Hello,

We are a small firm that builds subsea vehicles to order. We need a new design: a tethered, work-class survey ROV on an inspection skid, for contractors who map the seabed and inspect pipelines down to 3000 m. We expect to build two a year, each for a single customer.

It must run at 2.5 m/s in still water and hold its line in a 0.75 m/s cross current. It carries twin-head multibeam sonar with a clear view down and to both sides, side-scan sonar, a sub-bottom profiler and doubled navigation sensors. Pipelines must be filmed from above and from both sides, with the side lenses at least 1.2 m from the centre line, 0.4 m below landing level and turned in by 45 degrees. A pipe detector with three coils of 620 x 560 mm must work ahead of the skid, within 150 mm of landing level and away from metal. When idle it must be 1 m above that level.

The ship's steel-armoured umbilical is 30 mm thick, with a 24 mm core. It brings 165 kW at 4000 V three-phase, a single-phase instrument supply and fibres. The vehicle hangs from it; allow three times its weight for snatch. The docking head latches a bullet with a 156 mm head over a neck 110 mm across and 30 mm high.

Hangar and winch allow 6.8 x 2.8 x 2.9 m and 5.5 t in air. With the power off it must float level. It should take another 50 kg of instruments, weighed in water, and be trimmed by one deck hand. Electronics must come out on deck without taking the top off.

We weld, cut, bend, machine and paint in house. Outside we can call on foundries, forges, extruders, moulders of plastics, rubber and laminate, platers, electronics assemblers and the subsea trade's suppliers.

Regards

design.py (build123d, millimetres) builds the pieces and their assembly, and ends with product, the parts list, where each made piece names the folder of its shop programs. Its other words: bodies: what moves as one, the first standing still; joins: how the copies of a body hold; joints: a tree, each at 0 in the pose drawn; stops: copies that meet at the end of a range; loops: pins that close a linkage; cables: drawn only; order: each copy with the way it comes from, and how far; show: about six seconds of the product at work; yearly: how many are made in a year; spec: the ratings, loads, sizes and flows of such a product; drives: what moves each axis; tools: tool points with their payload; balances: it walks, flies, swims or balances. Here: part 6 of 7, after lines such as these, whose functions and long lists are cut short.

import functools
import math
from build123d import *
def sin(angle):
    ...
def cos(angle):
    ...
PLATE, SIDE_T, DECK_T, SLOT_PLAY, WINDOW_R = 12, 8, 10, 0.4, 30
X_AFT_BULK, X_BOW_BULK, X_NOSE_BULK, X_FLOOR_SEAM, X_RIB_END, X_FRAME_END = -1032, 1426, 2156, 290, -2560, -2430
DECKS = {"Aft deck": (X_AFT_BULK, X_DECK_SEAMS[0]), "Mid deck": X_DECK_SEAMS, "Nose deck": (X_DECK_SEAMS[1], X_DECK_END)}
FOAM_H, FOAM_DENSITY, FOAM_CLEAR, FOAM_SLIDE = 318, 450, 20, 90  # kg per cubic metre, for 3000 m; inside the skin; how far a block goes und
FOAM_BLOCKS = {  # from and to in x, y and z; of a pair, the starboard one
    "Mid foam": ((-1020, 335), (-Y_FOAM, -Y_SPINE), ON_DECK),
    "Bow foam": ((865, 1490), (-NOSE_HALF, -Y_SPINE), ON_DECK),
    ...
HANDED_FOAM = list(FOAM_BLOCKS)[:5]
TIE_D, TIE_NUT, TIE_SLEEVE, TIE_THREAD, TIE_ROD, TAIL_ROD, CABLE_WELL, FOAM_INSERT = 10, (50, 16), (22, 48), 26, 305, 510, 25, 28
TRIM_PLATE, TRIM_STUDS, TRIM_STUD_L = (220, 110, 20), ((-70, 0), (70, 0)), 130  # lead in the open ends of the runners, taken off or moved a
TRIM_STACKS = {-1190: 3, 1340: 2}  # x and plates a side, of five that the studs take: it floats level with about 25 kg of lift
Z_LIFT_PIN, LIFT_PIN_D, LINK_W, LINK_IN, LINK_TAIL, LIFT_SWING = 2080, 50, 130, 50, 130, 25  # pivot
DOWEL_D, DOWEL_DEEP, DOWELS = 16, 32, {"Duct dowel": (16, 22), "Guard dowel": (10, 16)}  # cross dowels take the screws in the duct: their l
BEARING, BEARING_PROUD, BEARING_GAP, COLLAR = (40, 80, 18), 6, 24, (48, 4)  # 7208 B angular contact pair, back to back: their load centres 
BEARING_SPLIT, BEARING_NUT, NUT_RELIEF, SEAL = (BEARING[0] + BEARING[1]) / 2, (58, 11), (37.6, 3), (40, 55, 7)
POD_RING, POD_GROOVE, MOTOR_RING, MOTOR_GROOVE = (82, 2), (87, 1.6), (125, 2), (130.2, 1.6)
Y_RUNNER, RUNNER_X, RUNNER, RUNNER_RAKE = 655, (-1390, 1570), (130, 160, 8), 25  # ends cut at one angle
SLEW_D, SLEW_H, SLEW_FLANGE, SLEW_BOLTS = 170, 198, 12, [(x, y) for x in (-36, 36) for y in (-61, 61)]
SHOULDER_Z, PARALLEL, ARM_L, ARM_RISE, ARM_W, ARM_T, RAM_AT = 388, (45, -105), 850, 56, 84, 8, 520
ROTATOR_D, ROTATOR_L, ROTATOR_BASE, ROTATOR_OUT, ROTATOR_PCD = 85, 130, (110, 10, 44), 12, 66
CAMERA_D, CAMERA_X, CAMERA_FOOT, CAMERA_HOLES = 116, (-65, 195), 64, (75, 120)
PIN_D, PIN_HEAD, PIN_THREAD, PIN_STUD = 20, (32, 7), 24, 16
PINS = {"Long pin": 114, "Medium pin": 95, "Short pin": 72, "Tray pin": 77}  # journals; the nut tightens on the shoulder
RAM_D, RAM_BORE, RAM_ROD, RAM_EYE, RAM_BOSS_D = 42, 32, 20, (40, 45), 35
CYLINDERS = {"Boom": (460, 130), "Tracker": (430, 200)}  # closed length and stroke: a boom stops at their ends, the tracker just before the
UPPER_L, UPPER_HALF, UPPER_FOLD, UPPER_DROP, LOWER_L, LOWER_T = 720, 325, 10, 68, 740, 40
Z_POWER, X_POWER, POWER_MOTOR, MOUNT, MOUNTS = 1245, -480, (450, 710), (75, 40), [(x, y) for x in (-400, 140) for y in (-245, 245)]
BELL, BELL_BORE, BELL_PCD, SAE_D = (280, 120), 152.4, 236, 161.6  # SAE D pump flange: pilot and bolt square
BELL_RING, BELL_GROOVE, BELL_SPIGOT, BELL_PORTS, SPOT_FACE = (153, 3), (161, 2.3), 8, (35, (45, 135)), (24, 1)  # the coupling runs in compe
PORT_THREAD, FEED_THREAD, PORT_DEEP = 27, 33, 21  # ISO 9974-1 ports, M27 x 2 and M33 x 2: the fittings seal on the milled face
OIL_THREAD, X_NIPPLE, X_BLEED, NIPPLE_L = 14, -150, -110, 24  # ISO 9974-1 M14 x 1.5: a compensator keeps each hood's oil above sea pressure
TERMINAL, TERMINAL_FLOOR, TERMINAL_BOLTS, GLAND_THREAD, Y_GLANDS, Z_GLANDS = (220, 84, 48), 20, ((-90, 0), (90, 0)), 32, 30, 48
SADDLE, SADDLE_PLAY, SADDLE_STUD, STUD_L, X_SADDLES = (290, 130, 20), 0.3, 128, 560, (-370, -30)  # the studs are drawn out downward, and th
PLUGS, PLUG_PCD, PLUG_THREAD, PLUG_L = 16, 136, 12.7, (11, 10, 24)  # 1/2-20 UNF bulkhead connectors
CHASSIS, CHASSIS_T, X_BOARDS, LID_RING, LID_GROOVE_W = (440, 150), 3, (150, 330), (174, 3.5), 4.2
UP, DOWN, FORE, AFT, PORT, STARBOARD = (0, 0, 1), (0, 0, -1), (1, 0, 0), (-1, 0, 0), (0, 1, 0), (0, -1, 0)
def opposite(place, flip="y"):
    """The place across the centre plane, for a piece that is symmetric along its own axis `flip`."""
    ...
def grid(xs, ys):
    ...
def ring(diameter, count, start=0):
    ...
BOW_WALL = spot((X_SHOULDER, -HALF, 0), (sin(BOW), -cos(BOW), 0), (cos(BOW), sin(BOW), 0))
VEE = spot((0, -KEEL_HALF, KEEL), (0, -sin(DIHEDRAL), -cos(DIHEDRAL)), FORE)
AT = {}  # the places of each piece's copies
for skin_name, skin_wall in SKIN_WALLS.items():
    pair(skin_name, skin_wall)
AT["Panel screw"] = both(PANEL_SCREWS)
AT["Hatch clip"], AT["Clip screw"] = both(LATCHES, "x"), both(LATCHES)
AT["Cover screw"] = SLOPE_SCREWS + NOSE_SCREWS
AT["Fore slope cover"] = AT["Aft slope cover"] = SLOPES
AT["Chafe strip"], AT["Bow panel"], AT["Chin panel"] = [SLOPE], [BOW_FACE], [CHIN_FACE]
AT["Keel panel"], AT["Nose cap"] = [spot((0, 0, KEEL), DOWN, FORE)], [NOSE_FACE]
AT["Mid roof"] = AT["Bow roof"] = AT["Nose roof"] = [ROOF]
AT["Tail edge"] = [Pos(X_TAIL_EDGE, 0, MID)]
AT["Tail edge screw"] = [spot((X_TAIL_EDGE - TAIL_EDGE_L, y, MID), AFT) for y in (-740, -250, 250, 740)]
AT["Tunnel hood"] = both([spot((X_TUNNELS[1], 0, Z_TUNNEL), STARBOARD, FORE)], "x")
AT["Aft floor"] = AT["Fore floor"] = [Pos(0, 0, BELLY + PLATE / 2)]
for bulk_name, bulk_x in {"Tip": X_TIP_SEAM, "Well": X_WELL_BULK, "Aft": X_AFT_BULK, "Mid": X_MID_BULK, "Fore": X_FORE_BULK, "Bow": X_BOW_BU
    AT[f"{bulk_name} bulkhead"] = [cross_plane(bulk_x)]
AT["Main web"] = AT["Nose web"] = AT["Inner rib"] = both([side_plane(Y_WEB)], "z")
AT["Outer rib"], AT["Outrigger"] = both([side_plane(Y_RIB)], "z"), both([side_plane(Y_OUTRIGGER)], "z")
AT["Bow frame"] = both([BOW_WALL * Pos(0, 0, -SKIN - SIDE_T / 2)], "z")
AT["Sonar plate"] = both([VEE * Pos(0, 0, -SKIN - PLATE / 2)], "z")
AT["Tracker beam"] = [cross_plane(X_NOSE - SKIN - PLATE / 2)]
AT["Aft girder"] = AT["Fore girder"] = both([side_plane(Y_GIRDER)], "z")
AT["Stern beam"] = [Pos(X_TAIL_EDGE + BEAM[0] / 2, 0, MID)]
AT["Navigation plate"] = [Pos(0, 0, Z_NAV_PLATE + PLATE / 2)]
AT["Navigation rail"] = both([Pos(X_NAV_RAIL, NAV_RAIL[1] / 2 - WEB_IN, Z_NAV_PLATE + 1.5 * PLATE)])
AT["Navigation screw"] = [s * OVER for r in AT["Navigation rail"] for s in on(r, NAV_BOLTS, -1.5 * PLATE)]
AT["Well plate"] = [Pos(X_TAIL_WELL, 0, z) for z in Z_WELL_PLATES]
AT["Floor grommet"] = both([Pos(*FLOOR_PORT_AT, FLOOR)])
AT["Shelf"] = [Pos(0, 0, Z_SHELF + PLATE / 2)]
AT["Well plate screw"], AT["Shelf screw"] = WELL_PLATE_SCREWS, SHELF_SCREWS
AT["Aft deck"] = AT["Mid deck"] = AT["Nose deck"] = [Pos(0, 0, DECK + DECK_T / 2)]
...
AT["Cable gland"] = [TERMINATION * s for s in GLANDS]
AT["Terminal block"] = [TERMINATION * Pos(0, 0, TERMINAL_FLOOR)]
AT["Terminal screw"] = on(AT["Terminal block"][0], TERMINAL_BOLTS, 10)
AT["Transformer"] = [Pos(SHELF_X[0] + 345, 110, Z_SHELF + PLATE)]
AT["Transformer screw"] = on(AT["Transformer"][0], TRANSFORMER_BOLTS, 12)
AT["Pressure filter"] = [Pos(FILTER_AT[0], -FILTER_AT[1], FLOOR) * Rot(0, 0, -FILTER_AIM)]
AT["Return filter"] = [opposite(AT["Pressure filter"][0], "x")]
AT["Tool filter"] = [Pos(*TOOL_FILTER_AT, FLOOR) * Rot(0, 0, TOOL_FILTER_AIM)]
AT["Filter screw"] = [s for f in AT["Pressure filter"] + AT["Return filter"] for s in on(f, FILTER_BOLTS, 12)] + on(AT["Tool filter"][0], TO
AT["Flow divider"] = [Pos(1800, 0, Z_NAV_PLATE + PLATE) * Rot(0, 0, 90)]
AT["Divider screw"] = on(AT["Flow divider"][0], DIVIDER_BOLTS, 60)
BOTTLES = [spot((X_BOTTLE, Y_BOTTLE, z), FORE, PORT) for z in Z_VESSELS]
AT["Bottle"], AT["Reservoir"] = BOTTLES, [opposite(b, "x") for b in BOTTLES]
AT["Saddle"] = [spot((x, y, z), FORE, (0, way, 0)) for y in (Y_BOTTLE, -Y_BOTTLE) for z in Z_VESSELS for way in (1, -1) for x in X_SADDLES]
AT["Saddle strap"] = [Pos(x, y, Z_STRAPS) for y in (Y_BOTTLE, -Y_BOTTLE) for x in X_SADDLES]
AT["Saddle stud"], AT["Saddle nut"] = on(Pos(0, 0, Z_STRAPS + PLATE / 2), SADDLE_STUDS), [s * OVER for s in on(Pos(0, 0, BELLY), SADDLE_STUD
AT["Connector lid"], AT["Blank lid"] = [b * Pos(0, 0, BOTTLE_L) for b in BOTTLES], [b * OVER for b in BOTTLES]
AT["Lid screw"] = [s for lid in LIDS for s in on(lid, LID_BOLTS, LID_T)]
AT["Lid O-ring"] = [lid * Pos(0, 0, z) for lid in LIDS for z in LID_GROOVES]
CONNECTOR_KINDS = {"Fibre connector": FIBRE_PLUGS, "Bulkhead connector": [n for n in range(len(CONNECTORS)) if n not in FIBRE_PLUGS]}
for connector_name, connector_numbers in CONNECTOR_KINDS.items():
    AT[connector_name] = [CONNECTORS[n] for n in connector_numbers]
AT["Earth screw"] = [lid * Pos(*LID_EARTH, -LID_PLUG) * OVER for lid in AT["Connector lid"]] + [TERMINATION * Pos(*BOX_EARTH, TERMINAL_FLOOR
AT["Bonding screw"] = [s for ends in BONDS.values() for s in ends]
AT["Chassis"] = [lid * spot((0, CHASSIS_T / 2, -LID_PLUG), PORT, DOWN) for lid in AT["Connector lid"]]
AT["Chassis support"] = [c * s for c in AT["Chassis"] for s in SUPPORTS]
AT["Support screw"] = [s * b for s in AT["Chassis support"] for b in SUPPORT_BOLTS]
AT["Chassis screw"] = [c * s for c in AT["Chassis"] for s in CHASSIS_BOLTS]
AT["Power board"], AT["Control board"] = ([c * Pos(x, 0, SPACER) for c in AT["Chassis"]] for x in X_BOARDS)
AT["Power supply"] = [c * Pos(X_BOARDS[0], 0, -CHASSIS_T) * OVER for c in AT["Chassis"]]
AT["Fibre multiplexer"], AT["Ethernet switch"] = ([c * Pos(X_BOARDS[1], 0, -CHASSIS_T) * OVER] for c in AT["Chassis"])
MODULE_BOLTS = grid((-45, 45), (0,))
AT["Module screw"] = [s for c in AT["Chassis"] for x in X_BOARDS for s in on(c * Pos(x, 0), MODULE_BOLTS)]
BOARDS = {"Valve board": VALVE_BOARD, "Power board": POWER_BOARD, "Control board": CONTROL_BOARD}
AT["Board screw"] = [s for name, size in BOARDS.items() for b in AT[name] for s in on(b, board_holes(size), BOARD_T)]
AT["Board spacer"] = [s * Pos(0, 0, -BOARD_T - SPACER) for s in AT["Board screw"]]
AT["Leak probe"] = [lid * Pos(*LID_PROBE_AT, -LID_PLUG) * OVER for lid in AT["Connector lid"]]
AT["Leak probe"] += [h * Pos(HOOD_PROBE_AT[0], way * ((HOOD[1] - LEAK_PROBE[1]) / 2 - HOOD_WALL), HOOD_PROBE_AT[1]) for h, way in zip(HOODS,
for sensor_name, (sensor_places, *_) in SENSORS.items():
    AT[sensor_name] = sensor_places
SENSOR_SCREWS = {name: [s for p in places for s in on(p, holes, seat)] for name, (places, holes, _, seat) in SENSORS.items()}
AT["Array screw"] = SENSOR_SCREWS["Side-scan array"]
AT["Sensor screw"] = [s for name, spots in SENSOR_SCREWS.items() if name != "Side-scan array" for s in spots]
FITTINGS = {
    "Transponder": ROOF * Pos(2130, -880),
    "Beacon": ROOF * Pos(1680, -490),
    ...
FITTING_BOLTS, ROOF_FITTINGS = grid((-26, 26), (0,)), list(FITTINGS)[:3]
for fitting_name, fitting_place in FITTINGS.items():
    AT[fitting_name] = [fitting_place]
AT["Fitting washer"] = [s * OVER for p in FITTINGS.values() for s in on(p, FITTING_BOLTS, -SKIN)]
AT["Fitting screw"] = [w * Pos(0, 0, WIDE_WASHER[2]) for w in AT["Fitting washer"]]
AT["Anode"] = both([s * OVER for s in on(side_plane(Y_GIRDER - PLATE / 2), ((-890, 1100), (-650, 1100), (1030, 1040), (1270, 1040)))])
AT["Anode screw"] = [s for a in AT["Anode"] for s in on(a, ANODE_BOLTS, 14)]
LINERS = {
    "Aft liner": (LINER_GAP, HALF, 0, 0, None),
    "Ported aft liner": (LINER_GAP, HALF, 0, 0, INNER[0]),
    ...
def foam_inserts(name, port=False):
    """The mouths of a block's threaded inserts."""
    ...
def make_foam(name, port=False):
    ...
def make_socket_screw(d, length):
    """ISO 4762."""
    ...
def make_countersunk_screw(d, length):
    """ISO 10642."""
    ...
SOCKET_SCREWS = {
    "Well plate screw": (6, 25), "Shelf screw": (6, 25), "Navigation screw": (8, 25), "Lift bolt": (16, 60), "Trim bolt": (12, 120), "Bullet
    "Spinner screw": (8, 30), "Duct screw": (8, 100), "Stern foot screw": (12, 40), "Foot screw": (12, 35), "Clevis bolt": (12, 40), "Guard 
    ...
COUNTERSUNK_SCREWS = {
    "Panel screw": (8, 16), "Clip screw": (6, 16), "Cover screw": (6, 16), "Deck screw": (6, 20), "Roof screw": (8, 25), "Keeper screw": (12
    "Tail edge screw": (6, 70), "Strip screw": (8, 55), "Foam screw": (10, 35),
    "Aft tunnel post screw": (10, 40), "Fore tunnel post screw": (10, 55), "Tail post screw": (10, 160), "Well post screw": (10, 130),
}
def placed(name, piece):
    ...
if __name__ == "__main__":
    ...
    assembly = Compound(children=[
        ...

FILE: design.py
        *placed("Bonding screw", make_socket_screw(*SOCKET_SCREWS["Bonding screw"])),  # Bonding screw
        *placed("Board screw", make_socket_screw(*SOCKET_SCREWS["Board screw"])),  # Board screw
        *placed("Array screw", make_socket_screw(*SOCKET_SCREWS["Array screw"])),  # Array screw
        *placed("Sensor screw", make_socket_screw(*SOCKET_SCREWS["Sensor screw"])),  # Sensor screw
        *placed("Fitting screw", make_socket_screw(*SOCKET_SCREWS["Fitting screw"])),  # Fitting screw
        *placed("Anode screw", make_socket_screw(*SOCKET_SCREWS["Anode screw"])),  # Anode screw
        *placed("Panel screw", make_countersunk_screw(*COUNTERSUNK_SCREWS["Panel screw"])),  # Panel screw
        *placed("Clip screw", make_countersunk_screw(*COUNTERSUNK_SCREWS["Clip screw"])),  # Clip screw
        *placed("Cover screw", make_countersunk_screw(*COUNTERSUNK_SCREWS["Cover screw"])),  # Cover screw
        *placed("Deck screw", make_countersunk_screw(*COUNTERSUNK_SCREWS["Deck screw"])),  # Deck screw
        *placed("Roof screw", make_countersunk_screw(*COUNTERSUNK_SCREWS["Roof screw"])),  # Roof screw
        *placed("Keeper screw", make_countersunk_screw(*COUNTERSUNK_SCREWS["Keeper screw"])),  # Keeper screw
        *placed("Sole screw", make_countersunk_screw(*COUNTERSUNK_SCREWS["Sole screw"])),  # Sole screw
    ])


# ---------------------------------------------------------------- product: pieces
SIDES = ("starboard", "port")
PLATE_ALLOY, BAR_ALLOY, SECTION_ALLOY, STAINLESS = "aluminium 5052-H32", "aluminium 6061-T6", "aluminium 6063-T6", "stainless steel 316"
YELLOW, PALE, LEMON, TEAL = "#e8ab12 plastic", "#e9e4da plastic", "#d8c81e paint", "#1d6f94 plastic"
SKID_GREY, BOOM_BLACK, WHITE = "#8f8d86 paint", "#1c1d20 paint", "#e6e6e2 paint"


def xyz(v):
    return [round(c, 4) for c in v]


def sided(*names):
    return [f"{name} {side}" for name in names for side in SIDES]


def made(material, finish, *names, **words):
    return {name: {"folder": name.lower().replace(" ", "_"), "material": material, "finish": finish, **words} for name in names}


def bought(what, material, finish, grams, *names, **words):
    return {name: {"bought": what, "material": material, "finish": finish, "grams": grams, **words} for name in names}


def standard(what, *names):
    return {name: {"bought": what, "finish": "stainless steel"} for name in names}


def threads(d, points, z0, z1, male=False, pitch=None):
    coarse = {4: 0.7, 6: 1, 8: 1.25, 10: 1.5, 12: 1.75, 16: 2}
    return [{"male": male, "d": d, "pitch": pitch or coarse[d], "from": [x, y, z0], "to": [x, y, z1]} for x, y in points]


def foam(name, port):
    inserts = [{"male": False, "d": 10, "pitch": 1.5, "from": xyz(s.position), "to": xyz((s * Pos(0, 0, -FOAM_INSERT)).position)} for s in foam_inserts(name, port)]
    what = f"syntactic buoyancy block {FOAM_DENSITY} kg/m3, 3000 m, cut to size{' with bonded inserts' if inserts else ''}: {'port ' if port else ''}{name.lower()}"
    return {"bought": what, "material": "epoxy", "finish": "#e9c94a plastic", "grams": round(make_foam(name).volume * FOAM_DENSITY / 1e6), "threads": inserts}


CENTRE = [(0, 0)]
PLUG_THREADS = threads(PLUG_THREAD, CENTRE, 0, -PLUG_L[0], True, 1.27)
DOWEL_THREAD = [{"male": False, "d": 8, "pitch": 1.25, "from": [-DOWEL_D / 2, 0, 0], "to": [DOWEL_D / 2, 0, 0]}]
FRAME_PLATES = [
    "Aft floor", "Fore floor", "Tip bulkhead", "Well bulkhead", "Aft bulkhead", "Mid bulkhead", "Fore bulkhead", "Bow bulkhead", "Nose bulkhead", "Main web", "Nose web",
    "Inner rib", "Outer rib", "Outrigger", "Tracker beam", "Aft girder", "Fore girder", "Leg pad", "Sonar plate", "Navigation plate", "Navigation rail", "Bow frame", *sided("Tail frame", "Mid frame", "Wing frame", "Nose frame"),
]
SIDE_SKINS = ["Tail tip", "Tail panel", "Bilge strip", "Tail door", "Mid panel", "Mid door", "Bow door", "Cheek", "Chin corner", "Wing skin", "Nose band", "Sonar hatch"]
STRAKES = ["Tail strake", "Mid strake", "Wing strake", "Nose strake"]
THRUSTER_MOTOR = "bent-axis hydraulic motor 63 cm3, 400 bar, ISO 3019-2 125 B4 flange, W30 spline, open at the shaft end"  # its case oil fills and compensates the pod
BALL_BEARING = "angular contact ball bearing 7208 B, 40 x 80 x 18"
SLEW_ACTUATOR = "helical hydraulic rotary actuator stopped at 90 deg, 1700 N m at 210 bar, with load-holding valves"
ROTATOR = "subsea rotator 24 V 2 A, 60 N m at 15 deg/s, servo motor with worm gearbox, encoder and RS-485 drive"
BOOM_RELIEF = " and a 130 bar relief from the rod's side to the piston's"  # a boom left down folds upward on deck
BOOM_CYLINDER, TRACKER_CYLINDER = (f"subsea hydraulic cylinder {RAM_BORE}/{RAM_ROD} x {stroke}, 210 bar, with bushed eyes and load-holding valves{relief}" for (_, stroke), relief in zip(CYLINDERS.values(), (BOOM_RELIEF, "")))
INDUCTION_MOTOR = "oil-filled subsea induction motor 165 kW, 4000 V 60 Hz 30 A, 1780 rpm, with thermal sensors"
PUMPS = "piston pump 200 cm3, 250 bar 350 L/min, with power limiter and 24 V pressure setting, and tool pump 28 cm3 set to 100 bar, with relief valves, pressure and temperature sensors, SAE D flange"

PIECES = {
    **made(PLATE_ALLOY, "aluminium", *FRAME_PLATES, "Well plate", "Shelf", "Chassis"),
    **made(PLATE_ALLOY, "aluminium", "Saddle strap", threads=threads(10, grid((0,), (-SADDLE_STUD, SADDLE_STUD)), PLATE / 2, -PLATE / 2)),
    **{name: made(PLATE_ALLOY, "aluminium", name, threads=threads(TIE_D, [p for p in TIES if x0 < p[0] < x1], DECK_T / 2, -DECK_T / 2))[name] for name, (x0, x1) in DECKS.items()},
    **made(BAR_ALLOY, "aluminium", "Stern beam", "Link spacer", "Bearing spacer", "Thrust sleeve", *POSTS),
    **made("acetal (POM)", "white plastic", "Tie nut", "Chassis support"),
    **made(STAINLESS, "stainless steel", "Lift cheek", "Lift end", "Lift lug", "Lift link", "Link web", "Lift keeper", "Duct tie", "Stern guard", *PINS),
    **made(STAINLESS, "stainless steel", "Lift pin", "Lift bullet", "Propeller shaft", "Inner spacer", "Long stay", "Short stay"),
    **made("alloy steel 42CrMo4", "steel", "Coupling"),
    **made("ASA", YELLOW, *sided(*SIDE_SKINS, *STRAKES), "Bow panel", "Nose cap", "Chafe strip", "Mid roof", "Bow roof", "Nose roof"),
    **made("ASA", PALE, *sided("Vee panel"), "Keel panel", "Chin panel", "Fore slope cover", "Aft slope cover"),
    **made("ASA", "#4d5052 plastic", "Tunnel hood"),
    **made("ASA", "black plastic", "Hatch clip"),
    **made("HDPE", YELLOW, "Tail edge"),
    **made("PVC", "#4d5052 plastic", *LINERS),
    **made("HDPE", "#134a80 plastic", "Duct"),
    **made("HDPE", "black plastic", "Wear strip"),
    **made("acetal (POM)", "black plastic", "Saddle"),
    **made(BAR_ALLOY, LEMON, "Pylon", "Pod"),
    **made("aluminium A356", "#3a3d40 paint", "Right propeller", "Left propeller"),
    **made(SECTION_ALLOY, SKID_GREY, "Aft leg", "Fore leg", "Aft collar", "Fore collar"),
    **made(SECTION_ALLOY, SKID_GREY, "Runner", threads=threads(10, [(x + dx, y) for x in TRIM_STACKS for dx, y in TRIM_STUDS], RUNNER[2], 0)),
    **made(PLATE_ALLOY, SKID_GREY, "Leg flange", "Leg sole", "Boom shelf", "Shelf gusset", "Runner rib"),
    **made(SECTION_ALLOY, "#3a3d40 paint", "Brace hub", "Upper brace", "Lower brace"),
    **made(PLATE_ALLOY, BOOM_BLACK, "Turret base", "Turret cheek", "Arm plate", "Arm web", "Parallel link", "Elbow cheek", "Forearm foot", "Stem flange", "Lamp plate", "Camera bracket", "Camera plate"),
    **made(BAR_ALLOY, BOOM_BLACK, "Ram boss"),
    **made(SECTION_ALLOY, BOOM_BLACK, "Forearm", "Stem", "Camera post"),
    **made(PLATE_ALLOY, WHITE, "Tracker bracket", "Bracket back", "Ram lug", "Hub lug", "Upper frame"),
    **made(BAR_ALLOY, WHITE, "Bracket knuckle", "Frame knuckle"),
    **made("phenolic laminate", "#c9c7b8 plastic", "Lower frame"),
    **made("phenolic laminate", "brown plastic", "Lift liner"),
    **made("acetal (POM)", "#c9c7b8 plastic", "Tray beam"),
    **made("acetal (POM)", TEAL, "Tray"),
    **made(BAR_ALLOY, "black anodised aluminium", "Spinner", "Bell housing", "Manifold", "Termination box", "Hood", "Bottle", "Connector lid", "Blank lid"),
    **made("FR4", "green", *BOARDS),
    **{name: foam(block, name.endswith("port")) for block in FOAM_BLOCKS for name in (sided(block) if block in HANDED_FOAM else [block])},
    **bought("lead trim weight 16 kg, painted", "lead", "grey paint", 15900, "Trim weight"),
    **bought("lead trim plate 220 x 110 x 20, painted", "lead", "grey paint", 5400, "Trim plate"),
    **bought("rubber edging for a 310 x 120 opening, EPDM", "rubber EPDM", "black rubber", 50, "Floor grommet"),
    **bought("rubber grommet 24 x 18 x 18, EPDM", "rubber EPDM", "black rubber", 5, "Nose grommet"),
    **bought("spacer 24 x 13 x 6", STAINLESS, "stainless steel", 15, "Bracket spacer"),
    **bought("insulating sleeve for M16, 20 x 12 with a 34 x 3 collar", "FR4", "#c9c7b8 plastic", 7, "Lift sleeve"),
    **bought("flanged marine composite plain bearing 50 x 56 x 20", "phenolic laminate", "grey plastic", 17, "Lift bush"),
    **bought("wire-rope socketing resin, poured round the armour's wires", "epoxy", "dark grey plastic", 950, "Armour cone"),
    **bought(THRUSTER_MOTOR, "cast iron", LEMON, 17300, "Thruster motor"),
    **bought(THRUSTER_MOTOR, "steel", "steel", 730, "Motor shaft"),
    **bought(BALL_BEARING, "steel", "steel", 150, "Bearing inner ring"),
    **bought(BALL_BEARING, "steel", "steel", 220, "Bearing outer ring"),
    **bought("self-locking bearing nut M40 x 1.5", "steel", "steel", 110, "Bearing nut", threads=threads(BEARING[0], CENTRE, 0, BEARING_NUT[1], pitch=1.5)),
    **bought("radial shaft seal for 10 bar, 40 x 55 x 7, NBR, stainless spring", "rubber NBR", "black rubber", 12, "Shaft seal"),
    **bought("thick washer DIN 7349 M20, 21 x 44 x 8", STAINLESS, "stainless steel", 74, "Propeller washer"),
    **bought("cross dowel M8, 16 x 38", STAINLESS, "stainless steel", 54, "Duct dowel", threads=DOWEL_THREAD),
    **bought("cross dowel M8, 16 x 26", STAINLESS, "stainless steel", 35, "Guard dowel", threads=DOWEL_THREAD),
    **bought("shim ring DIN 988 63 x 80 x 0.5", STAINLESS, "stainless steel", 7, "Bearing shim"),
    **bought("parallel key DIN 6885 A 10 x 8 x 80", STAINLESS, "stainless steel", 50, "Propeller key"),
    **bought("clevis DIN 71752 12 x 24, M12", STAINLESS, "stainless steel", 120, "Clevis", threads=threads(12, CENTRE, -CLEVIS_L, 24 - CLEVIS_L)),
    **bought(SLEW_ACTUATOR, "steel", BOOM_BLACK, 19000, "Slew housing", threads=threads(10, SLEW_BOLTS, 0, 22)),
    **bought(SLEW_ACTUATOR, "steel", BOOM_BLACK, 6000, "Slew shaft", threads=threads(10, SLEW_BOLTS, TURRET_Z, TURRET_Z - 22)),
    **bought(ROTATOR, "aluminium", BOOM_BLACK, 2100, "Rotator housing"),
    **bought(ROTATOR, "aluminium", BOOM_BLACK, 400, "Rotator output", threads=threads(6, OUTPUT_BOLTS, ROTATOR_L, ROTATOR_L - 15)),
    **bought(BOOM_CYLINDER, STAINLESS, BOOM_BLACK, 3000, "Boom barrel"),
    **bought(BOOM_CYLINDER, STAINLESS, "chrome", 1000, "Boom rod"),
    **bought(TRACKER_CYLINDER, STAINLESS, BOOM_BLACK, 2600, "Tracker barrel"),
    **bought(TRACKER_CYLINDER, STAINLESS, "chrome", 1200, "Tracker rod"),
    **bought("flanged polymer plain bearing 20 x 23 x 8", "acetal (POM)", "grey plastic", 2, "Boom bush", "Tracker bush"),
    **bought("subsea HD video camera 1920 x 1080, 24 V 12 W", "titanium", BOOM_BLACK, 4200, "Camera", threads=threads(6, grid(CAMERA_HOLES, (0,)), CAMERA_FOOT, CAMERA_FOOT - 15)),
    **bought("subsea LED lamp 24 V 36 W", "aluminium", BOOM_BLACK, 700, "Lamp", threads=threads(8, CENTRE, 0, 15)),
    **bought("pulse-induction pipe tracker coil 24 V 25 W", "polyurethane", TEAL, 6500, "Tracker coil"),
    **bought(INDUCTION_MOTOR, "steel", "grey paint", 520000, "Electric motor", threads=threads(16, ring(BELL_PCD, 4), 0, -26)),
    **bought(INDUCTION_MOTOR, "steel", "steel", 3100, "Electric motor shaft"),
    **bought(PUMPS, "cast iron", "grey paint", 125000, "Pump set"),
    **bought(PUMPS, "steel", "steel", 3100, "Pump shaft"),
    **bought("bobbin mount 75 x 40, M12", "steel", "black rubber", 420, "Rubber mount", threads=threads(12, CENTRE, 0, -PLATE, True) + threads(12, CENTRE, MOUNT[1], MOUNT[1] - 17)),
    **bought("O-ring 333 x 3, NBR", "rubber NBR", "black rubber", 10, "Hood seal"),
    **bought("two-stage servo valve ISO 4401-05, 75 L/min at 70 bar drop, 315 bar, two 24 V 80 mA coils", "aluminium", "blue paint", 2100, "Proportional valve"),
    **bought("two-stage servo valve ISO 4401-05, 10 L/min at 70 bar drop, 315 bar, two 24 V 80 mA coils", "aluminium", "blue paint", 2100, "Tool valve"),
    **bought("hose adaptor ISO 9974-2 M27 x 2, with face seal", STAINLESS, "stainless steel", 150, "Hose adaptor", threads=threads(PORT_THREAD, CENTRE, 0, -16, True, 2)),
    **bought("port plug ISO 9974-4 M27 x 2, with face seal", STAINLESS, "stainless steel", 120, "Port plug", threads=threads(PORT_THREAD, CENTRE, 0, -16, True, 2)),
    **bought("hose adaptor ISO 9974-2 M33 x 2, with face seal", STAINLESS, "stainless steel", 240, "Feed adaptor", threads=threads(FEED_THREAD, CENTRE, 0, -18, True, 2)),
    **bought("port plug ISO 9974-4 M33 x 2, with face seal", STAINLESS, "stainless steel", 200, "Gallery plug", threads=threads(FEED_THREAD, CENTRE, 0, -16, True, 2)),
    **bought("hose nipple ISO 9974-2 M14 x 1.5, with face seal", STAINLESS, "stainless steel", 45, "Hose nipple", threads=threads(OIL_THREAD, CENTRE, 0, -11, True, 1.5)),
    **bought("port plug ISO 9974-4 M14 x 1.5, with face seal", STAINLESS, "stainless steel", 30, "Bleed plug", threads=threads(OIL_THREAD, CENTRE, 0, -11, True, 1.5)),
    **bought("oil-tight cable gland M32 x 1.5", STAINLESS, "stainless steel", 210, "Cable gland", threads=threads(GLAND_THREAD, CENTRE, 0, -14, True, 1.5)),
    **bought("wet-mate bulkhead connector 1/2-20 UNF, anodised aluminium shell, keyed, 300 V 10 A a pin", "aluminium", "black rubber", 35, "Bulkhead connector", threads=PLUG_THREADS),
    **bought("fibre-optic bulkhead connector 1/2-20 UNF, anodised aluminium shell, keyed, two single-mode fibres, 600 bar", "aluminium", "black anodised aluminium", 40, "Fibre connector", threads=PLUG_THREADS),
    **bought("water-in-oil probe M14 x 1.5, with face seal, 24 V 1 W, RS-485", "aluminium", "black anodised aluminium", 40, "Water probe", threads=threads(OIL_THREAD, CENTRE, 0, -11, True, 1.5)),
    **bought("high-voltage terminal block 7.2 kV 60 A, with earth stud and fibre splice tray", "PA6", "grey plastic", 900, "Terminal block"),
    **bought("oil-filled instrument transformer 3000 V to 230 V, 3 kVA, fused, with earthed screen", "steel", "grey paint", 36000, "Transformer"),
    **bought("pressure filter 400 L/min, 315 bar, 5 micron", STAINLESS, "stainless steel", 16000, "Pressure filter"),
    **bought("return filter 400 L/min", STAINLESS, "stainless steel", 12000, "Return filter"),
    **bought("pressure filter 60 L/min, 210 bar, 5 micron", "aluminium", "black anodised aluminium", 3200, "Tool filter"),
    **bought("gear flow divider, two sections with phasing reliefs, 210 bar", "aluminium", "aluminium", 2600, "Flow divider"),
    **bought("spring-loaded oil compensator 16 L, filled, with level sensor", "PVC", "grey plastic", 29000, "Reservoir"),
    **bought("spring-loaded oil compensator 6 L, filled, with level sensor", "PVC", "#7c1f1c paint", 12000, "Skid compensator"),
    **bought("fan-cooled power supply 230 V to 24 V 40 A, fused", "aluminium", "aluminium", 1100, "Power supply", threads=threads(4, MODULE_BOLTS, 0, 12)),
    **bought("fibre multiplexer with video channels, 24 V 20 W", "aluminium", "aluminium", 600, "Fibre multiplexer", threads=threads(4, MODULE_BOLTS, 0, 12)),
    **bought("Ethernet switch with timing distribution, 24 V 12 W", "aluminium", "aluminium", 600, "Ethernet switch", threads=threads(4, MODULE_BOLTS, 0, 12)),
    **bought("leak probe, two gilt electrodes and a 10 k thermistor in a potted body, with its lead", "epoxy", "black plastic", 2, "Leak probe"),
    **bought("large washer ISO 7093 M6, 6.4 x 18 x 1.6", STAINLESS, "stainless steel", 2.8, "Fitting washer"),
    **bought("spacer 6 x 3.2 x 8", "PA6", "white plastic", 0.2, "Board spacer"),
    **bought("side-scan sonar array 300/600 kHz, 24 V 20 W", "polyurethane", "#1c1d20 plastic", 6500, "Side-scan array"),
    **bought("multibeam sonar receiver, 24 V 45 W", "titanium", "#d9d2cc plastic", 9600, "Multibeam receiver"),
    **bought("multibeam sonar projector, 24 V 30 W", "titanium", "#d9d2cc plastic", 4500, "Multibeam projector"),
    **bought("sub-bottom profiler 1-12 kHz, 24 V 100 W", "aluminium", "#b9bcc2 paint", 42000, "Sub-bottom profiler"),
    **bought("Doppler velocity log 600 kHz with built-in altimeter and depth sensor, 24 V 8 W", "titanium", TEAL, 9000, "Doppler log"),
    **bought("inertial navigation unit, 24 V 20 W", "titanium", "titanium", 15000, "Inertial unit"),
    **bought("altimeter 500 kHz, 24 V 3 W", "titanium", BOOM_BLACK, 1200, "Altimeter"),
    **bought("depth and sound-speed sensor, 24 V 2 W", "titanium", "titanium", 1400, "Depth sensor"),
    **bought("acoustic transponder head, 24 V 5 W", "aluminium", "#7c1f1c paint", 1700, "Transponder", threads=threads(6, FITTING_BOLTS, 0, 12)),
    **bought("recovery flasher, 24 V 2 W", "aluminium", BOOM_BLACK, 400, "Beacon", threads=threads(6, FITTING_BOLTS, 0, 12)),
    **bought("pressure-proof satellite antenna, 24 V 1 W", "aluminium", BOOM_BLACK, 1200, "Antenna", threads=threads(6, FITTING_BOLTS, 0, 12)),
    **bought("subsea tether camera, 24 V 4 W", "aluminium", BOOM_BLACK, 400, "Stern camera", threads=threads(6, FITTING_BOLTS, 0, 12)),
    **bought("scanning obstacle sonar, 24 V 6 W", "aluminium", BOOM_BLACK, 700, "Obstacle sonar", threads=threads(6, FITTING_BOLTS, 0, 12)),
    **bought("aluminium-zinc-indium anode 1.1 kg", "aluminium", "aluminium", 1100, "Anode"),
    "Pod O-ring": {"bought": f"ORING {POD_RING[0]}x{POD_RING[1]}"},
    "Motor O-ring": {"bought": f"ORING {MOTOR_RING[0]}x{MOTOR_RING[1]}"},
    "Bell O-ring": {"bought": f"ORING {BELL_RING[0]}x{BELL_RING[1]}"},
    "Lid O-ring": {"bought": f"ORING {LID_RING[0]}x{LID_RING[1]}"},
    **standard("ISO4026 M10x16", "Coupling screw"),
    **standard("ISO7040 M20", "Propeller nut"),
    **standard("ISO7089 M16", "Lift washer"),
    **standard("ISO7040 M16", "Lift nut", *(f"{name} nut" for name in PINS)),
    **standard("ISO7040 M12", "Clevis nut"),
    **standard("ISO4035 M12", "Stay nut"),
    **standard("ISO7040 M10", "Saddle nut", "Trim nut"),
    **standard(f"ROD M{TIE_D}x{TIE_ROD}", "Tie rod"),
    **standard(f"ROD M{TIE_D}x{TAIL_ROD}", "Tail rod"),
    **standard(f"ROD M10x{STUD_L}", "Saddle stud"),
    **standard(f"ROD M10x{TRIM_STUD_L}", "Trim stud"),
    **{name: standard(f"ISO4762 M{d}x{length}", name)[name] for name, (d, length) in SOCKET_SCREWS.items()},
    **{name: standard(f"ISO10642 M{d}x{length}", name)[name] for name, (d, length) in COUNTERSUNK_SCREWS.items()},
    # The tray holds no metal but its coils: these replace the steel ones above
    **bought("glass-reinforced epoxy pin 20 x 77 with 32 mm head and M16 end, turned from rod", "FR4", "#c9c7b8 plastic", 63, "Tray pin", threads=threads(PIN_STUD, CENTRE, -PINS["Tray pin"] - 3, -PINS["Tray pin"] - PIN_THREAD, True)),
    **bought("glass-reinforced epoxy nut M16, 24 across flats, 16 high", "FR4", "#c9c7b8 plastic", 9, "Tray pin nut", threads=threads(PIN_STUD, CENTRE, 0, 16)),
    "Tray screw": {"bought": "ISO4762 M8x30", "material": "FR4", "finish": "#c9c7b8 plastic"},
    "Coil screw": {"bought": "ISO4762 M6x40", "material": "FR4", "finish": "#c9c7b8 plastic"},
}


# ---------------------------------------------------------------- product: bodies and joints
def copy(name, index=0):
    return f"{name}-{index + 1}"

def copies(name, indices=None):
    return [copy(name, k) for k in (range(len(AT[name])) if indices is None else indices)]


def share(name, index, parts, first=0, count=None):
    """The indices of one of the equal sets into which `count` copies, from `first` on, fall."""
    each = (count or len(AT[name]) - first) // parts
    return range(first + index * each, first + (index + 1) * each)


def of(index, parts, *names):
    return [c for name in names for c in copies(name, share(name, index, parts))]


def way_of(place, local=UP):
    return Plane(place).from_local_coords(local) - place.position


def hinge(name, on_body, moves, at, axis, limits=None, **words):
    return {"name": name, "type": "hinge", "on": on_body, "moves": moves, "at": xyz(at), "axis": xyz(axis), **({"range": limits} if limits else {}), **words}


def pinned(name, *indices):
    return copies(name, indices) + copies(f"{name} nut", indices)


def propeller(name):
    hand = [n for n in THRUSTERS if (n in LEFT_HANDED) == (name in LEFT_HANDED)]
    return "Left propeller" if name in LEFT_HANDED else "Right propeller", hand.index(name)


BODIES, JOINTS, LOOPS, DRIVES = {"frame": []}, [], [], []
ROTOR = ("Propeller shaft", "Bearing inner ring", "Inner spacer", "Bearing nut", "Motor shaft", "Propeller key", "Propeller washer", "Propeller nut", "Spinner", "Spinner screw")
for k, (name, place) in enumerate(THRUSTERS.items()):
    BODIES[f"{name} propeller"] = [*of(k, len(THRUSTERS), *ROTOR), copy(*propeller(name))]
    JOINTS.append(hinge(f"{name} thruster", "frame", f"{name} propeller", place.position, way_of(place)))
    DRIVES.append({"joint": f"{name} thruster", "by": of(k, len(THRUSTERS), "Thruster motor", "Motor shaft"), "rated": 190, "peak": 200, "speed": 7800})  # 63 cm3 at 200 bar; at full speed the propeller takes 165 N m and 82 L/min

BODIES["pump drive"] = ["Electric motor shaft-1", "Coupling-1", "Coupling screw-1", "Pump shaft-1"]
JOINTS.append(hinge("power unit", "frame", "pump drive", POWER.position, FORE))
DRIVES.append({"joint": "power unit", "by": ["Electric motor-1", "Electric motor shaft-1"], "rated": 885, "peak": 1700, "speed": 10680})

BODIES["lift link"] = of(0, 1, "Lift link", "Link web", "Lift bush", "Lift bullet", "Armour cone", "Bullet screw")
JOINTS.append(hinge("lift swing", "frame", "lift link", (0, 0, Z_LIFT_PIN), PORT, [-LIFT_SWING, LIFT_SWING], holds_by="load"))


def add_cylinder(kind, k, foot_body, moved_body):
    (foot, eye, pin), (closed, stroke), name = RAMS[kind][k], CYLINDERS[kind], f"{SIDES[k]} {kind.lower()}"
    out = (eye - foot).length - closed
    BODIES[f"{name} barrel"], BODIES[f"{name} rod"] = [copy(f"{kind} barrel", k)], [copy(f"{kind} rod", k)]
    JOINTS.append(hinge(f"{name} cylinder foot", foot_body, f"{name} barrel", foot, pin))
    JOINTS.append({"name": f"{name} stroke", "type": "slide", "on": f"{name} barrel", "moves": f"{name} rod", "at": xyz(foot), "axis": xyz((eye - foot).normalized()), "range": [round(-out, 2), round(stroke - out, 2)]})
    LOOPS.append({"between": [f"{name} rod", moved_body], "at": xyz(eye), "axis": xyz(pin)})
    return of(k, 2, f"{kind} barrel", f"{kind} rod")


def add_tilt(k, name, on_body):
    BODIES[f"{name} camera"] = [copy("Rotator output", 2 + k), *of(k, 3, "Camera plate", "Camera plate screw", "Camera", "Camera screw")]
    JOINTS.append(hinge(f"{name} tilt", on_body, f"{name} camera", TILTS[k].position, PORT, [-20, 90]))
    DRIVES.append({"joint": f"{name} tilt", "by": of(2 + k, 5, "Rotator housing", "Rotator output"), "rated": 60, "peak": 80, "speed": 15, "brake": True})


for k, (side, boom) in enumerate(zip(SIDES, BOOMS)):
    where = lambda point: boom.position + point
    BODIES[f"{side} turret"] = of(k, 2, "Slew shaft", "Turret base", "Turret screw", "Turret cheek") + pinned("Long pin", 3 * k) + pinned("Medium pin", 2 * k)
    BODIES[f"{side} arm"] = of(k, 2, "Arm plate", "Arm web", "Ram boss") + of(2 * k, 4, "Boom bush") + pinned("Long pin", 3 * k + 2)
    BODIES[f"{side} near link"], BODIES[f"{side} far link"] = ([copy("Parallel link", 2 * k + n), *copies("Boom bush", (8 * k + 4 + n, 8 * k + 6 + n))] for n in (0, 1))
    BODIES[f"{side} forearm"] = of(k, 2, "Elbow cheek", "Forearm", "Forearm foot", "Link spacer") + of(k, 5, "Rotator housing", "Rotator screw") + pinned("Long pin", 3 * k + 1) + pinned("Medium pin", 2 * k + 1)
    BODIES[f"{side} head"] = [copy("Rotator output", k), *of(k, 2, "Stem", "Lamp plate"), *of(k, 3, "Stem flange", "Stem screw", "Camera bracket", "Lamp", "Lamp screw"), *of(2 + k, 5, "Rotator housing", "Rotator screw")]
    JOINTS.append(hinge(f"{side} slew", "frame", f"{side} turret", boom.position, (0, 0, 2 * k - 1), [0, 90]))
    JOINTS.append(hinge(f"{side} shoulder", f"{side} turret", f"{side} arm", where(SHOULDER), PORT, [0, 70]))
    JOINTS.append(hinge(f"{side} elbow", f"{side} arm", f"{side} forearm", where(ELBOW), PORT))
    for link in ("near", "far"):
        JOINTS.append(hinge(f"{side} {link} heel", f"{side} turret", f"{side} {link} link", where(HEEL), PORT))
        LOOPS.append({"between": [f"{side} {link} link", f"{side} forearm"], "at": xyz(where(WRIST)), "axis": xyz(PORT)})
    JOINTS.append(hinge(f"{side} pan", f"{side} forearm", f"{side} head", STEMS[k].position, (0, 0, 1 - 2 * k), [-90, 90], after={f"{side} slew": 90}))
    DRIVES.append({"joint": f"{side} slew", "by": of(k, 2, "Slew housing", "Slew shaft"), "rated": 800, "peak": 800, "speed": 20, "brake": True})  # at the tool circuit's 100 bar
    DRIVES.append({"joint": f"{side} shoulder", "by": add_cylinder("Boom", k, f"{side} turret", f"{side} arm"), "rated": 680, "peak": 680, "speed": 15, "brake": True})  # lifts with 8 kN on 85 mm at least
    DRIVES.append({"joint": f"{side} pan", "by": of(k, 5, "Rotator housing", "Rotator output"), "rated": 60, "peak": 80, "speed": 15, "brake": True})
    add_tilt(k, side, f"{side} head")
add_tilt(2, "centre", "frame")

for k, (side, way) in enumerate(zip(SIDES, (1, -1))):
    where = lambda point: Vector(point.X, way * point.Y, point.Z)
    BODIES[f"{side} upper frame"] = of(k, 2, "Upper frame", "Hub lug", "Frame knuckle", "Tracker bush") + pinned("Short pin", 2 * k + 1)
    BODIES[f"{side} lower frame"] = of(k, 2, "Lower frame") + pinned("Long pin", HINGE_PIN + 4 * k + 2, HINGE_PIN + 4 * k + 3)
    JOINTS.append(hinge(f"{side} tracker", "frame", f"{side} upper frame", where(HINGE), (-way, 0, 0), [0, UPPER_DROP]))
    JOINTS.append(hinge(f"{side} knee", f"{side} upper frame", f"{side} lower frame", where(KNEE), (way, 0, 0), **({} if k else {"slack": True})))  # the tray swings only on its way: stowed and lowered, both knees are pressed on their stops
    DRIVES.append({"joint": f"{side} tracker", "by": add_cylinder("Tracker", k, "frame", f"{side} upper frame"), "rated": 1000, "peak": 1000, "speed": 10, "brake": True})  # lifts with 4.9 kN on 205 mm when folded, where the load is greatest
BODIES["tray"] = [c for name in ("Tray beam", "Tray", "Tray screw", "Tracker coil", "Coil screw", "Tray pin", "Tray pin nut") for c in copies(name)]
JOINTS.append(hinge("tray hinge", "starboard lower frame", "tray", TRAY_HINGE, FORE))
LOOPS.append({"between": ["port lower frame", "tray"], "at": xyz(Vector(TRAY_HINGE.X, -TRAY_HINGE.Y, TRAY_HINGE.Z)), "axis": xyz(FORE)})


# ---------------------------------------------------------------- product: joins
def joined(kind, *pairs):
    """Each copy of the piece that has more copies."""
    found = []
    for a, b in pairs:
        more, fewer = sorted((a, b), key=lambda name: -len(AT[name]))
        found += [[copy(more, k), copy(fewer, k * len(AT[fewer]) // len(AT[more])), kind] for k in range(len(AT[more]))]
    return found


def crossed(kind, *pairs):
    return [[a, b, kind] for first, second in pairs for a in copies(first) for b in copies(second)]


JOINS = [
    # MIG fillets
    *joined("weld", ("Aft floor", "Fore floor"), ("Aft floor", "Mid bulkhead"), ("Fore floor", "Fore bulkhead")),
    *joined("weld", *(("Main web", name) for name in ("Aft floor", "Fore floor", "Aft bulkhead", "Mid bulkhead", "Fore bulkhead", "Bow bulkhead"))),
    *joined("weld", *((rib, name) for rib in ("Inner rib", "Outer rib") for name in ("Aft bulkhead", "Tip bulkhead", "Stern beam")), ("Inner rib", "Well bulkhead")),
    *joined("weld", *(("Nose web", name) for name in ("Bow bulkhead", "Nose bulkhead", "Navigation rail")), ("Outrigger", "Nose bulkhead"), ("Outrigger", "Tracker beam"), ("Nose web", "Tracker beam"), ("Sonar plate", "Bow bulkhead"), ("Sonar plate", "Nose bulkhead")),
    *joined("weld", *((f"{plate} {side}", name) for side in SIDES for plate, names in (("Tail frame", ("Aft bulkhead", "Tip bulkhead", f"Mid frame {side}")), ("Mid frame", ("Mid bulkhead",)), ("Wing frame", ("Bow bulkhead", f"Mid frame {side}")), ("Nose frame", ("Nose bulkhead", f"Wing frame {side}"))) for name in names)),
    *joined("weld", ("Bow frame", "Fore bulkhead"), ("Bow frame", "Bow bulkhead")),
    *([copy("Bow frame", k), copy(f"Mid frame {side}"), "weld"] for k, side in enumerate(SIDES)),
    *joined("weld", *(("Aft girder", name) for name in ("Aft floor", "Aft bulkhead", "Mid bulkhead")), *(("Fore girder", name) for name in ("Fore floor", "Fore bulkhead", "Bow bulkhead"))),
    *([pad, "Aft floor-1" if place.position.X < X_FLOOR_SEAM else "Fore floor-1", "weld"] for pad, place in zip(copies("Leg pad"), AT["Leg pad"])),
    *crossed("weld", ("Lift cheek", "Lift end"), ("Lift cheek", "Lift lug"), ("Lift link", "Link web")),
    *([copy(f"{end} {part}", k), copy(plate, n + 2 * k), "weld"] for n, end in enumerate(("Aft", "Fore")) for k in (0, 1) for part, plate in (("leg", "Leg flange"), ("leg", "Leg sole"), ("collar", "Leg flange"))),
    *([copy(brace, n + 2 * k), other, "weld"] for brace in ("Upper brace", "Lower brace") for n, end in enumerate(("Aft", "Fore")) for k in (0, 1) for other in (copy("Brace hub", n), copy(f"{end} leg", k))),
    *joined("weld", ("Boom shelf", "Runner"), ("Shelf gusset", "Boom shelf"), ("Runner rib", "Runner"), ("Turret cheek", "Turret base"), ("Arm plate", "Arm web"), ("Ram boss", "Arm plate"), ("Elbow cheek", "Forearm"), ("Forearm", "Forearm foot"), ("Lamp plate", "Stem")),
    *([stem, copy(name, k), "weld"] for k, stem in enumerate(copies("Stem") + copies("Camera post")) for name in ("Stem flange", "Camera bracket")),
    *joined("weld", *(("Tracker bracket", name) for name in ("Bracket back", "Ram lug", "Bracket knuckle")), ("Upper frame", "Hub lug"), ("Upper frame", "Frame knuckle")),
    # Press fits
    *joined("press", ("Bearing inner ring", "Propeller shaft"), ("Shaft seal", "Pod"), ("Tracker bush", "Frame knuckle"), ("Lift bush", "Lift link")),
    *([copy("Boom bush", n), copy("Arm plate" if n % 8 < 4 else "Parallel link", 2 * (n // 8) + n % 2), "press"] for n in range(len(AT["Boom bush"]))),
    *([copy("Tray pin", k), copy("Tray beam", k % 2), "press"] for k in range(len(AT["Tray pin"]))),
    # Liners are bonded into the plates that they pass
    *([copy(name), plate, "glue"] for name, plate in (("Aft liner", "Main web-1"), ("Ported aft liner", "Main web-2"), ("Ported fore liner", "Main web-1"), ("Fore liner", "Main web-2"), ("Lower tail liner", "Well plate-1"), ("Upper tail liner", "Well plate-2"))),
    *joined("glue", ("Upper well liner", "Mid deck"), ("Lower well liner", "Fore floor"), ("Floor grommet", "Fore floor"), ("Nose grommet", "Tracker beam")),
    ["Tunnel hood-1", "Ported fore liner-1", "glue"], ["Tunnel hood-2", "Fore liner-1", "glue"], ["Chafe strip-1", "Fore slope cover-1", "glue"],
    # The resin is cast in its basket; each side door comes off with its block of foam
    ["Armour cone-1", "Lift bullet-1", "glue"], *([copy("Door foam", k), copy(f"Mid door {side}"), "glue"] for k, side in enumerate(SIDES)),
    # The tray's plastic nuts are bonded to their pins
    *joined("glue", ("Tray pin", "Tray pin nut")),
    # Leak probes are bonded inside the bottles' lids and the valve hoods
    *([probe, seat, "glue"] for probe, seat in zip(copies("Leak probe"), copies("Connector lid") + copies("Hood"))),
]


# ---------------------------------------------------------------- product: order of assembly
def put(name, way, travel, indices=None):
    """Copies that come from one side and don't touch each other."""
    return [{"put": copies(name, indices), "from": xyz(way), "travel": travel}]


def fit(name, travel, indices=None, local=UP):
    """Copies that each come along an axis of their own."""
    sets = {}
    for k in range(len(AT[name])) if indices is None else indices:
        sets.setdefault(tuple(xyz(way_of(AT[name][k], local))), []).append(k)
    return [step for way, members in sets.items() for step in put(name, way, travel, members)]


def screw(name, indices=None):
    return fit(name, {**SOCKET_SCREWS, **COUNTERSUNK_SCREWS}[name][1] + 2, indices)


def led(name, indices, *path):
    """Copies that come in by several moves, given from their place outward."""
    return [{"put": copies(name, indices), "path": [xyz(move) for move in path]}]


def singly(name, indices=None):
    """Screws that stand round something, and are each brought in from their own side."""
    return [step for k in (range(len(AT[name])) if indices is None else indices) for step in screw(name, [k])]


def outward(name, travel, way=STARBOARD):
    """The starboard copy from `way` and the port one from its mirror image."""
    names = [(name, 0), (name, 1)] if name in AT else [(f"{name} {side}", 0) for side in SIDES]
    return [step for (piece, k), sign in zip(names, (1, -1)) for step in put(piece, (way[0], sign * way[1], way[2]), travel, [k])]


def unit(names, way, travel):
    return [{"put": names, "from": xyz(way), "travel": travel}]


def group(name, steps, way=None, travel=None, path=None):
    move = {"path": [xyz(p) for p in path]} if path else {"from": xyz(way), "travel": travel}
    return [{"group": name, "steps": steps}, {"put": [f"@{name}"], **move}]


def thruster_steps(k, name):
    mine = lambda piece: share(piece, k, len(THRUSTERS))
    ahead = way_of(THRUSTERS[name])
    one = lambda piece, way, travel: put(piece, ahead * way, travel, mine(piece))
    front, rear = (unit([copy("Bearing inner ring", n), copy("Bearing outer ring", n)], ahead, 90) for n in mine("Bearing inner ring"))
    rotor = one("Propeller shaft", 1, 10) + rear + one("Inner spacer", 1, 70) + one("Bearing spacer", 1, 70) + front + one("Bearing nut", 1, 25)
    return [
        *one("Pod", 1, 10), *(step for n in mine("Shaft seal") for step in put("Shaft seal", ahead, 80, [n])), *group(f"{name} rotor", rotor, ahead, 210),
        *one("Pod O-ring", 1, 50), *one("Pylon", 1, 50), *screw("Pod screw", mine("Pod screw")), *one("Bearing shim", 1, 60), *one("Thrust sleeve", 1, 60), *one("Motor O-ring", 1, 10),
        *unit(of(k, len(THRUSTERS), "Thruster motor", "Motor shaft"), ahead, 75), *singly("Motor screw", mine("Motor screw")),
        *fit("Propeller key", 20, [k], FORE), *put(propeller(name)[0], -ahead, 130, [propeller(name)[1]]), *one("Propeller washer", -1, 40), *one("Propeller nut", -1, 32),
        *one("Spinner", -1, 40), *screw("Spinner screw", [k]), *one("Duct", -1, 240), *fit("Duct dowel", 45, mine("Duct dowel")), *screw("Duct screw", mine("Duct screw")),
    ]


def inner_thruster(k, *path):
    """Duct and pylon stay in the hull; in service, propeller, pod and motor come out through the mouths of the tunnel or well."""
    name, place = list(THRUSTERS.items())[k]
    way_in = [way_of(place, PORT) * 72, way_of(place) * 75, (0, 0, 700)] if "lateral" in name else [way_of(place, PORT) * 67, (0, 0, -700)]
    post, n = next((post, n) for post, (users, *_) in POSTS.items() for n, (user, _) in enumerate(users) if INNER[user] is place)
    steps = group(f"{name} thruster", thruster_steps(k, name), path=path) + [{"put": of(k - 4, 5, "Foot screw"), "path": [xyz(move) for move in way_in]}]
    steps += led(post, [n], (0, 0, 330), way_of(place, PORT) * -200, (0, 0, 500)) if post == "Well post" else put(post, UP, 100, [n])
    return steps + screw(f"{post} screw", share(f"{post} screw", n, len(AT[post])))


def stern_thruster(k):
    """The clevises are turned on their stays until they meet the ears, then locked."""
    name, ends = list(THRUSTERS)[k], share("Clevis", k, 4)
    stays = put("Long stay", FORE, 25, [k]) + put("Short stay", FORE, 25, [k]) + put("Stay nut", FORE, 30, ends) + put("Clevis", FORE, 25, ends)
    lift, aside = way_of(STERN[k], PORT), way_of(STERN[k], FORE)
    feet = [step for n, way in enumerate((-1, 1)) for step in led("Stern foot screw", share("Stern foot screw", 2 * k + n, 8), lift * 70, aside * 60 * way, lift * 600)]
    return group(f"{name} thruster", thruster_steps(k, name) + stays, AFT, 420) + feet + screw("Clevis bolt", ends) + fit("Clevis nut", 20, ends)


def tail_foam_steps(k):
    outer, inner = (share("Tie nut", 2 * k + n, 4, len(TIES)) for n in (0, 1))
    plank = group(f"{SIDES[k]} inner plank", put("Inner tail foam", UP, 10, [k]) + fit("Tie nut", 70, inner), UP, 1100)
    return plank + put("Outer tail foam", DOWN, 1100, [k]) + fit("Tail rod", 600, share("Tail rod", k, 2)) + fit("Tie nut", 100, outer)


def under_flange(name, lift=0):
    """A pair of blocks: each is lowered inboard of its place, and pushed outboard."""
    return [{"put": [copy(f"{name} {side}")], "path": [[0, 0, lift]] * bool(lift) + [[0, way * FOAM_SLIDE, 0], [0, 0, 1200]]} for side, way in zip(SIDES, (1, -1))]


def foam_screws(name):
    mine = [k for k, s in enumerate(AT["Foam screw"]) if any(s is seat for seat in FOAM_SCREWS[name])]
    if name != "Tunnel foam":
        return screw("Foam screw", mine)
    return [{"put": [copy("Foam screw", k)], "path": [[60, 0, 0], [0, math.copysign(120, -AT["Foam screw"][k].position.Y), 0], [0, 0, 900]]} for k in mine]


def board_steps(name, k):
    boards = [(kind, n) for kind in BOARDS for n in range(len(AT[kind]))]
    fixings = share("Board screw", boards.index((name, k)), len(boards))
    return fit("Board spacer", 20, fixings) + fit(name, 130, [k]) + screw("Board screw", fixings)


def block_steps(k):
    """A valve pack, or the termination box, without its hood."""
    if k == len(PACKS):
        return fit("Termination box", 10) + fit("Terminal block", 70) + screw("Terminal screw") + screw("Earth screw", [len(BOTTLES)]) + fit("Cable gland", 20) + fit("Water probe", 20)
    near = lambda name: [n for n, s in enumerate(AT[name]) if (s.position - PACKS[k].position).length < 250]
    valves = fit("Proportional valve", 20, share("Proportional valve", k, 2)) if k < 2 else fit("Tool valve", 20)
    fittings = [step for name in ("Hose adaptor", "Port plug", "Feed adaptor", "Gallery plug") for step in fit(name, 20, near(name))]
    return fit("Manifold", 10, [k]) + valves + screw("Valve screw", share("Valve screw", k, 3)) + fittings


def connector_steps(numbers):
    return [step for name, mine in CONNECTOR_KINDS.items() for step in fit(name, 15, [k for k, n in enumerate(mine) if n in numbers])]


def hood_steps(k, *path):
    hood = fit("Hood", 10, [k]) + (fit("Leak probe", 20, [len(BOTTLES) + k], DOWN) + board_steps("Valve board", k) if k < len(PACKS) else []) + connector_steps([2 * PLUGS + k]) + fit("Hose nipple", 15, [k]) + fit("Bleed plug", 15, [k]) + fit("Hood seal", 10, [k], DOWN)
    out, screws = way_of(HOODS[k]), share("Hood screw", k, 4)
    return group(f"hood {k + 1}", hood, path=[out * 100, *path]) + (led("Hood screw", screws, out * 150, *path) if k < 2 else screw("Hood screw", screws))


def bottle_steps(k):
    rack = put("Chassis", AFT, 20, [k]) + screw("Chassis screw", share("Chassis screw", k, 2)) + fit("Power supply", 20, [k]) + fit(("Fibre multiplexer", "Ethernet switch")[k], 20) + screw("Module screw", share("Module screw", k, 2))
    rack += board_steps("Power board", k) + board_steps("Control board", k)
    rack += fit("Chassis support", 20, share("Chassis support", k, 2), PORT) + screw("Support screw", share("Support screw", k, 2))
    rings = lambda n: [step for r in share("Lid O-ring", n, 4) for step in fit("Lid O-ring", 40, [r], DOWN)]
    lid = fit("Connector lid", 10, [k]) + rings(k) + connector_steps(range(PLUGS * k, PLUGS * (k + 1))) + screw("Earth screw", [k]) + fit("Leak probe", 20, [k]) + rack
    return [
        *fit("Bottle", 10, [k]), *group(f"connector lid {k + 1}", lid, FORE, 500), *screw("Lid screw", share("Lid screw", k, 4)),
        *group(f"blank lid {k + 1}", fit("Blank lid", 10, [k]) + rings(2 + k), AFT, 45), *screw("Lid screw", share("Lid screw", 2 + k, 4)),
    ]


def vessel_steps(level, port):
    """A bottle or a reservoir in its four saddles; a lower one is lifted over the door's sill."""
    upper, lower = (share("Saddle", 4 * (not port) + 2 * level + n, 8) for n in (0, 1))
    vessel = group(f"bottle {level + 1}", bottle_steps(level), UP, 10) if port else put("Reservoir", UP, 10, [level])
    path = [(0, 0, 140)] * (level == 0) + [(0, 500 if port else -500, 0)]
    return group(f"{SIDES[port]} vessel {level + 1}", vessel + put("Saddle", DOWN, 120, lower) + put("Saddle", UP, 120, upper), path=path)


def pin(name, *indices):
    return fit(name, PINS[name] + PIN_THREAD + 2, indices) + fit(f"{name} nut", PIN_THREAD + 2, indices)


def rotator(n):
    return unit(of(n, 5, "Rotator housing", "Rotator output"), way_of(AT["Rotator housing"][n]), 30) + screw("Rotator screw", share("Rotator screw", n, 5))


def head_steps(k):
    """A stem with its bracket, tilt rotator and camera."""
    stem = put("Stem", DOWN, 10, [k]) if k < 2 else put("Camera post", DOWN, 10)
    steps = put("Stem flange", DOWN, 10, [k]) + stem + put("Camera bracket", DOWN, 10, [k])
    if k < 2:
        steps += put("Lamp plate", FORE, 20, [k]) + fit("Lamp", 20, share("Lamp", k, 3)) + screw("Lamp screw", share("Lamp screw", k, 3))
    steps += rotator(2 + k) + fit("Camera plate", 20, [k], DOWN) + screw("Camera plate screw", share("Camera plate screw", k, 3))
    return steps + fit("Camera", 20, [k], DOWN) + screw("Camera screw", share("Camera screw", k, 3))


def cylinder(kind, k, way):
    return unit(of(k, 2, f"{kind} barrel", f"{kind} rod"), way, 120)

def boom_steps(k):
    mine, side = lambda name: share(name, k, 2), SIDES[k]
    bushed = lambda name, n, bushes: put(name, UP, 10, [n]) + fit("Boom bush", 12, bushes, DOWN)
    arm = put("Arm web", UP, 10, [k]) + put("Arm plate", STARBOARD, 20, [2 * k]) + put("Arm plate", PORT, 20, [2 * k + 1])
    arm += fit("Ram boss", 10, mine("Ram boss"), DOWN) + fit("Boom bush", 12, share("Boom bush", 2 * k, 4), DOWN)
    forearm = put("Forearm", UP, 10, [k]) + put("Forearm foot", DOWN, 10, [k]) + put("Elbow cheek", STARBOARD, 20, [2 * k]) + put("Elbow cheek", PORT, 20, [2 * k + 1]) + rotator(k)
    forearm += group(f"{side} camera head", head_steps(k), DOWN, 30) + singly("Stem screw", share("Stem screw", k, 3))
    steps = unit(of(k, 2, "Slew housing", "Slew shaft"), UP, 10)
    steps += group(f"{side} turret", put("Turret base", UP, 10, [k]) + put("Turret cheek", UP, 20, mine("Turret cheek")), UP, 20) + screw("Turret screw", mine("Turret screw"))
    for n in (0, 1):
        steps += group(f"{side} link {n + 1}", bushed("Parallel link", 2 * k + n, (8 * k + 4 + n, 8 * k + 6 + n)), FORE, 120)
    steps += cylinder("Boom", k, FORE) + pin("Medium pin", 2 * k) + group(f"{side} arm", arm, (-sin(ARM_RISE), 0, cos(ARM_RISE)), 200) + pin("Long pin", 3 * k, 3 * k + 2)
    return steps + put("Link spacer", FORE, 60, [k]) + group(f"{side} forearm", forearm, FORE, 200) + pin("Long pin", 3 * k + 1) + pin("Medium pin", 2 * k + 1)


def trestle_steps(n):
    end, steps = ("Aft", "Fore")[n], put("Brace hub", UP, 10, [n])
    for k, way in enumerate((STARBOARD, PORT)):
        leg = put(f"{end} leg", UP, 10, [k]) + put("Leg flange", UP, 20, [n + 2 * k]) + put(f"{end} collar", -way_of(LEG_AXES[n] if k == 0 else opposite(LEG_AXES[n])), 900, [k]) + put("Leg sole", DOWN, 20, [n + 2 * k])
        steps += put("Upper brace", way, 20, [n + 2 * k]) + put("Lower brace", way, 20, [n + 2 * k]) + group(f"{end} leg {k + 1}", leg, way, 40)
    return steps


def runner_steps(k, way):
    return put("Runner", UP, 10, [k]) + put("Runner rib", UP, 160, [k]) + put("Boom shelf", way, 20, [k]) + put("Shelf gusset", way, 20, share("Shelf gusset", k, 2))


def tracker_steps(k):
    side, mine, inboard = SIDES[k], lambda name: share(name, k, 2), (0, 1 - 2 * k, 0)
    frame = Plane(AT["Upper frame"][k])
    normal = frame.z_dir * math.copysign(1, frame.z_dir.Z)
    bracket = put("Tracker bracket", UP, 10, [k]) + put("Bracket back", AFT, 20, [k]) + put("Ram lug", inboard, 20, mine("Ram lug")) + put("Bracket knuckle", DOWN, 20, mine("Bracket knuckle"))
    knuckles, first = list(mine("Frame knuckle")), HINGE_PIN + 4 * k
    upper = put("Upper frame", UP, 10, [k]) + put("Frame knuckle", -frame.y_dir, 20, knuckles[:2]) + put("Frame knuckle", frame.y_dir, 20, knuckles[2:]) + put("Hub lug", normal, 20, mine("Hub lug"))
    upper += fit("Tracker bush", 12, mine("Tracker bush"), DOWN)
    return [
        *put("Bracket spacer", FORE, 10, mine("Bracket spacer")), *group(f"{side} bracket", bracket, FORE, 420), *screw("Bracket bolt", mine("Bracket bolt")), *group(f"{side} upper frame", upper, DOWN, 200), *pin("Long pin", first, first + 1),
        *cylinder("Tracker", k, inboard), *put("Short pin nut", inboard, 80, [2 * k]), *fit("Short pin", 105, [2 * k]), *pin("Short pin", 2 * k + 1),
        *put("Lower frame", DOWN, 200, [k]), *pin("Long pin", first + 2, first + 3),
    ]


def fitted(cover, index, *names):
    """A cover with the fittings that are screwed to it from behind."""
    steps = fit(cover, 10, [index])
    for name in names:
        fixings = share("Fitting screw", list(FITTINGS).index(name), len(FITTINGS))
        steps += fit(name, 20) + fit("Fitting washer", 20, fixings) + screw("Fitting screw", fixings)
    return group(cover.lower(), steps, way_of(AT[cover][index]), 480)


def sensor(name, travel=30):
    spots = SENSOR_SCREWS[name]
    return fit(name, travel) + screw("Sensor screw", [k for k, s in enumerate(AT["Sensor screw"]) if any(s is mine for mine in spots)])


BOW_WAY, VEE_WAY = tuple(way_of(BOW_WALL)), tuple(way_of(VEE))
ORDER = [
    # The frame is welded in a jig
    *put("Aft floor", UP, 10), *put("Fore floor", FORE, 20), *put("Mid bulkhead", UP, 20), *put("Fore bulkhead", UP, 20), *put("Main web", UP, 900), *put("Bow bulkhead", FORE, 100), *put("Aft bulkhead", AFT, 20),
    *put("Inner rib", AFT, 20), *put("Outer rib", AFT, 20), *put("Well bulkhead", UP, 800), *put("Tip bulkhead", DOWN, 450), *put("Stern beam", AFT, 80),
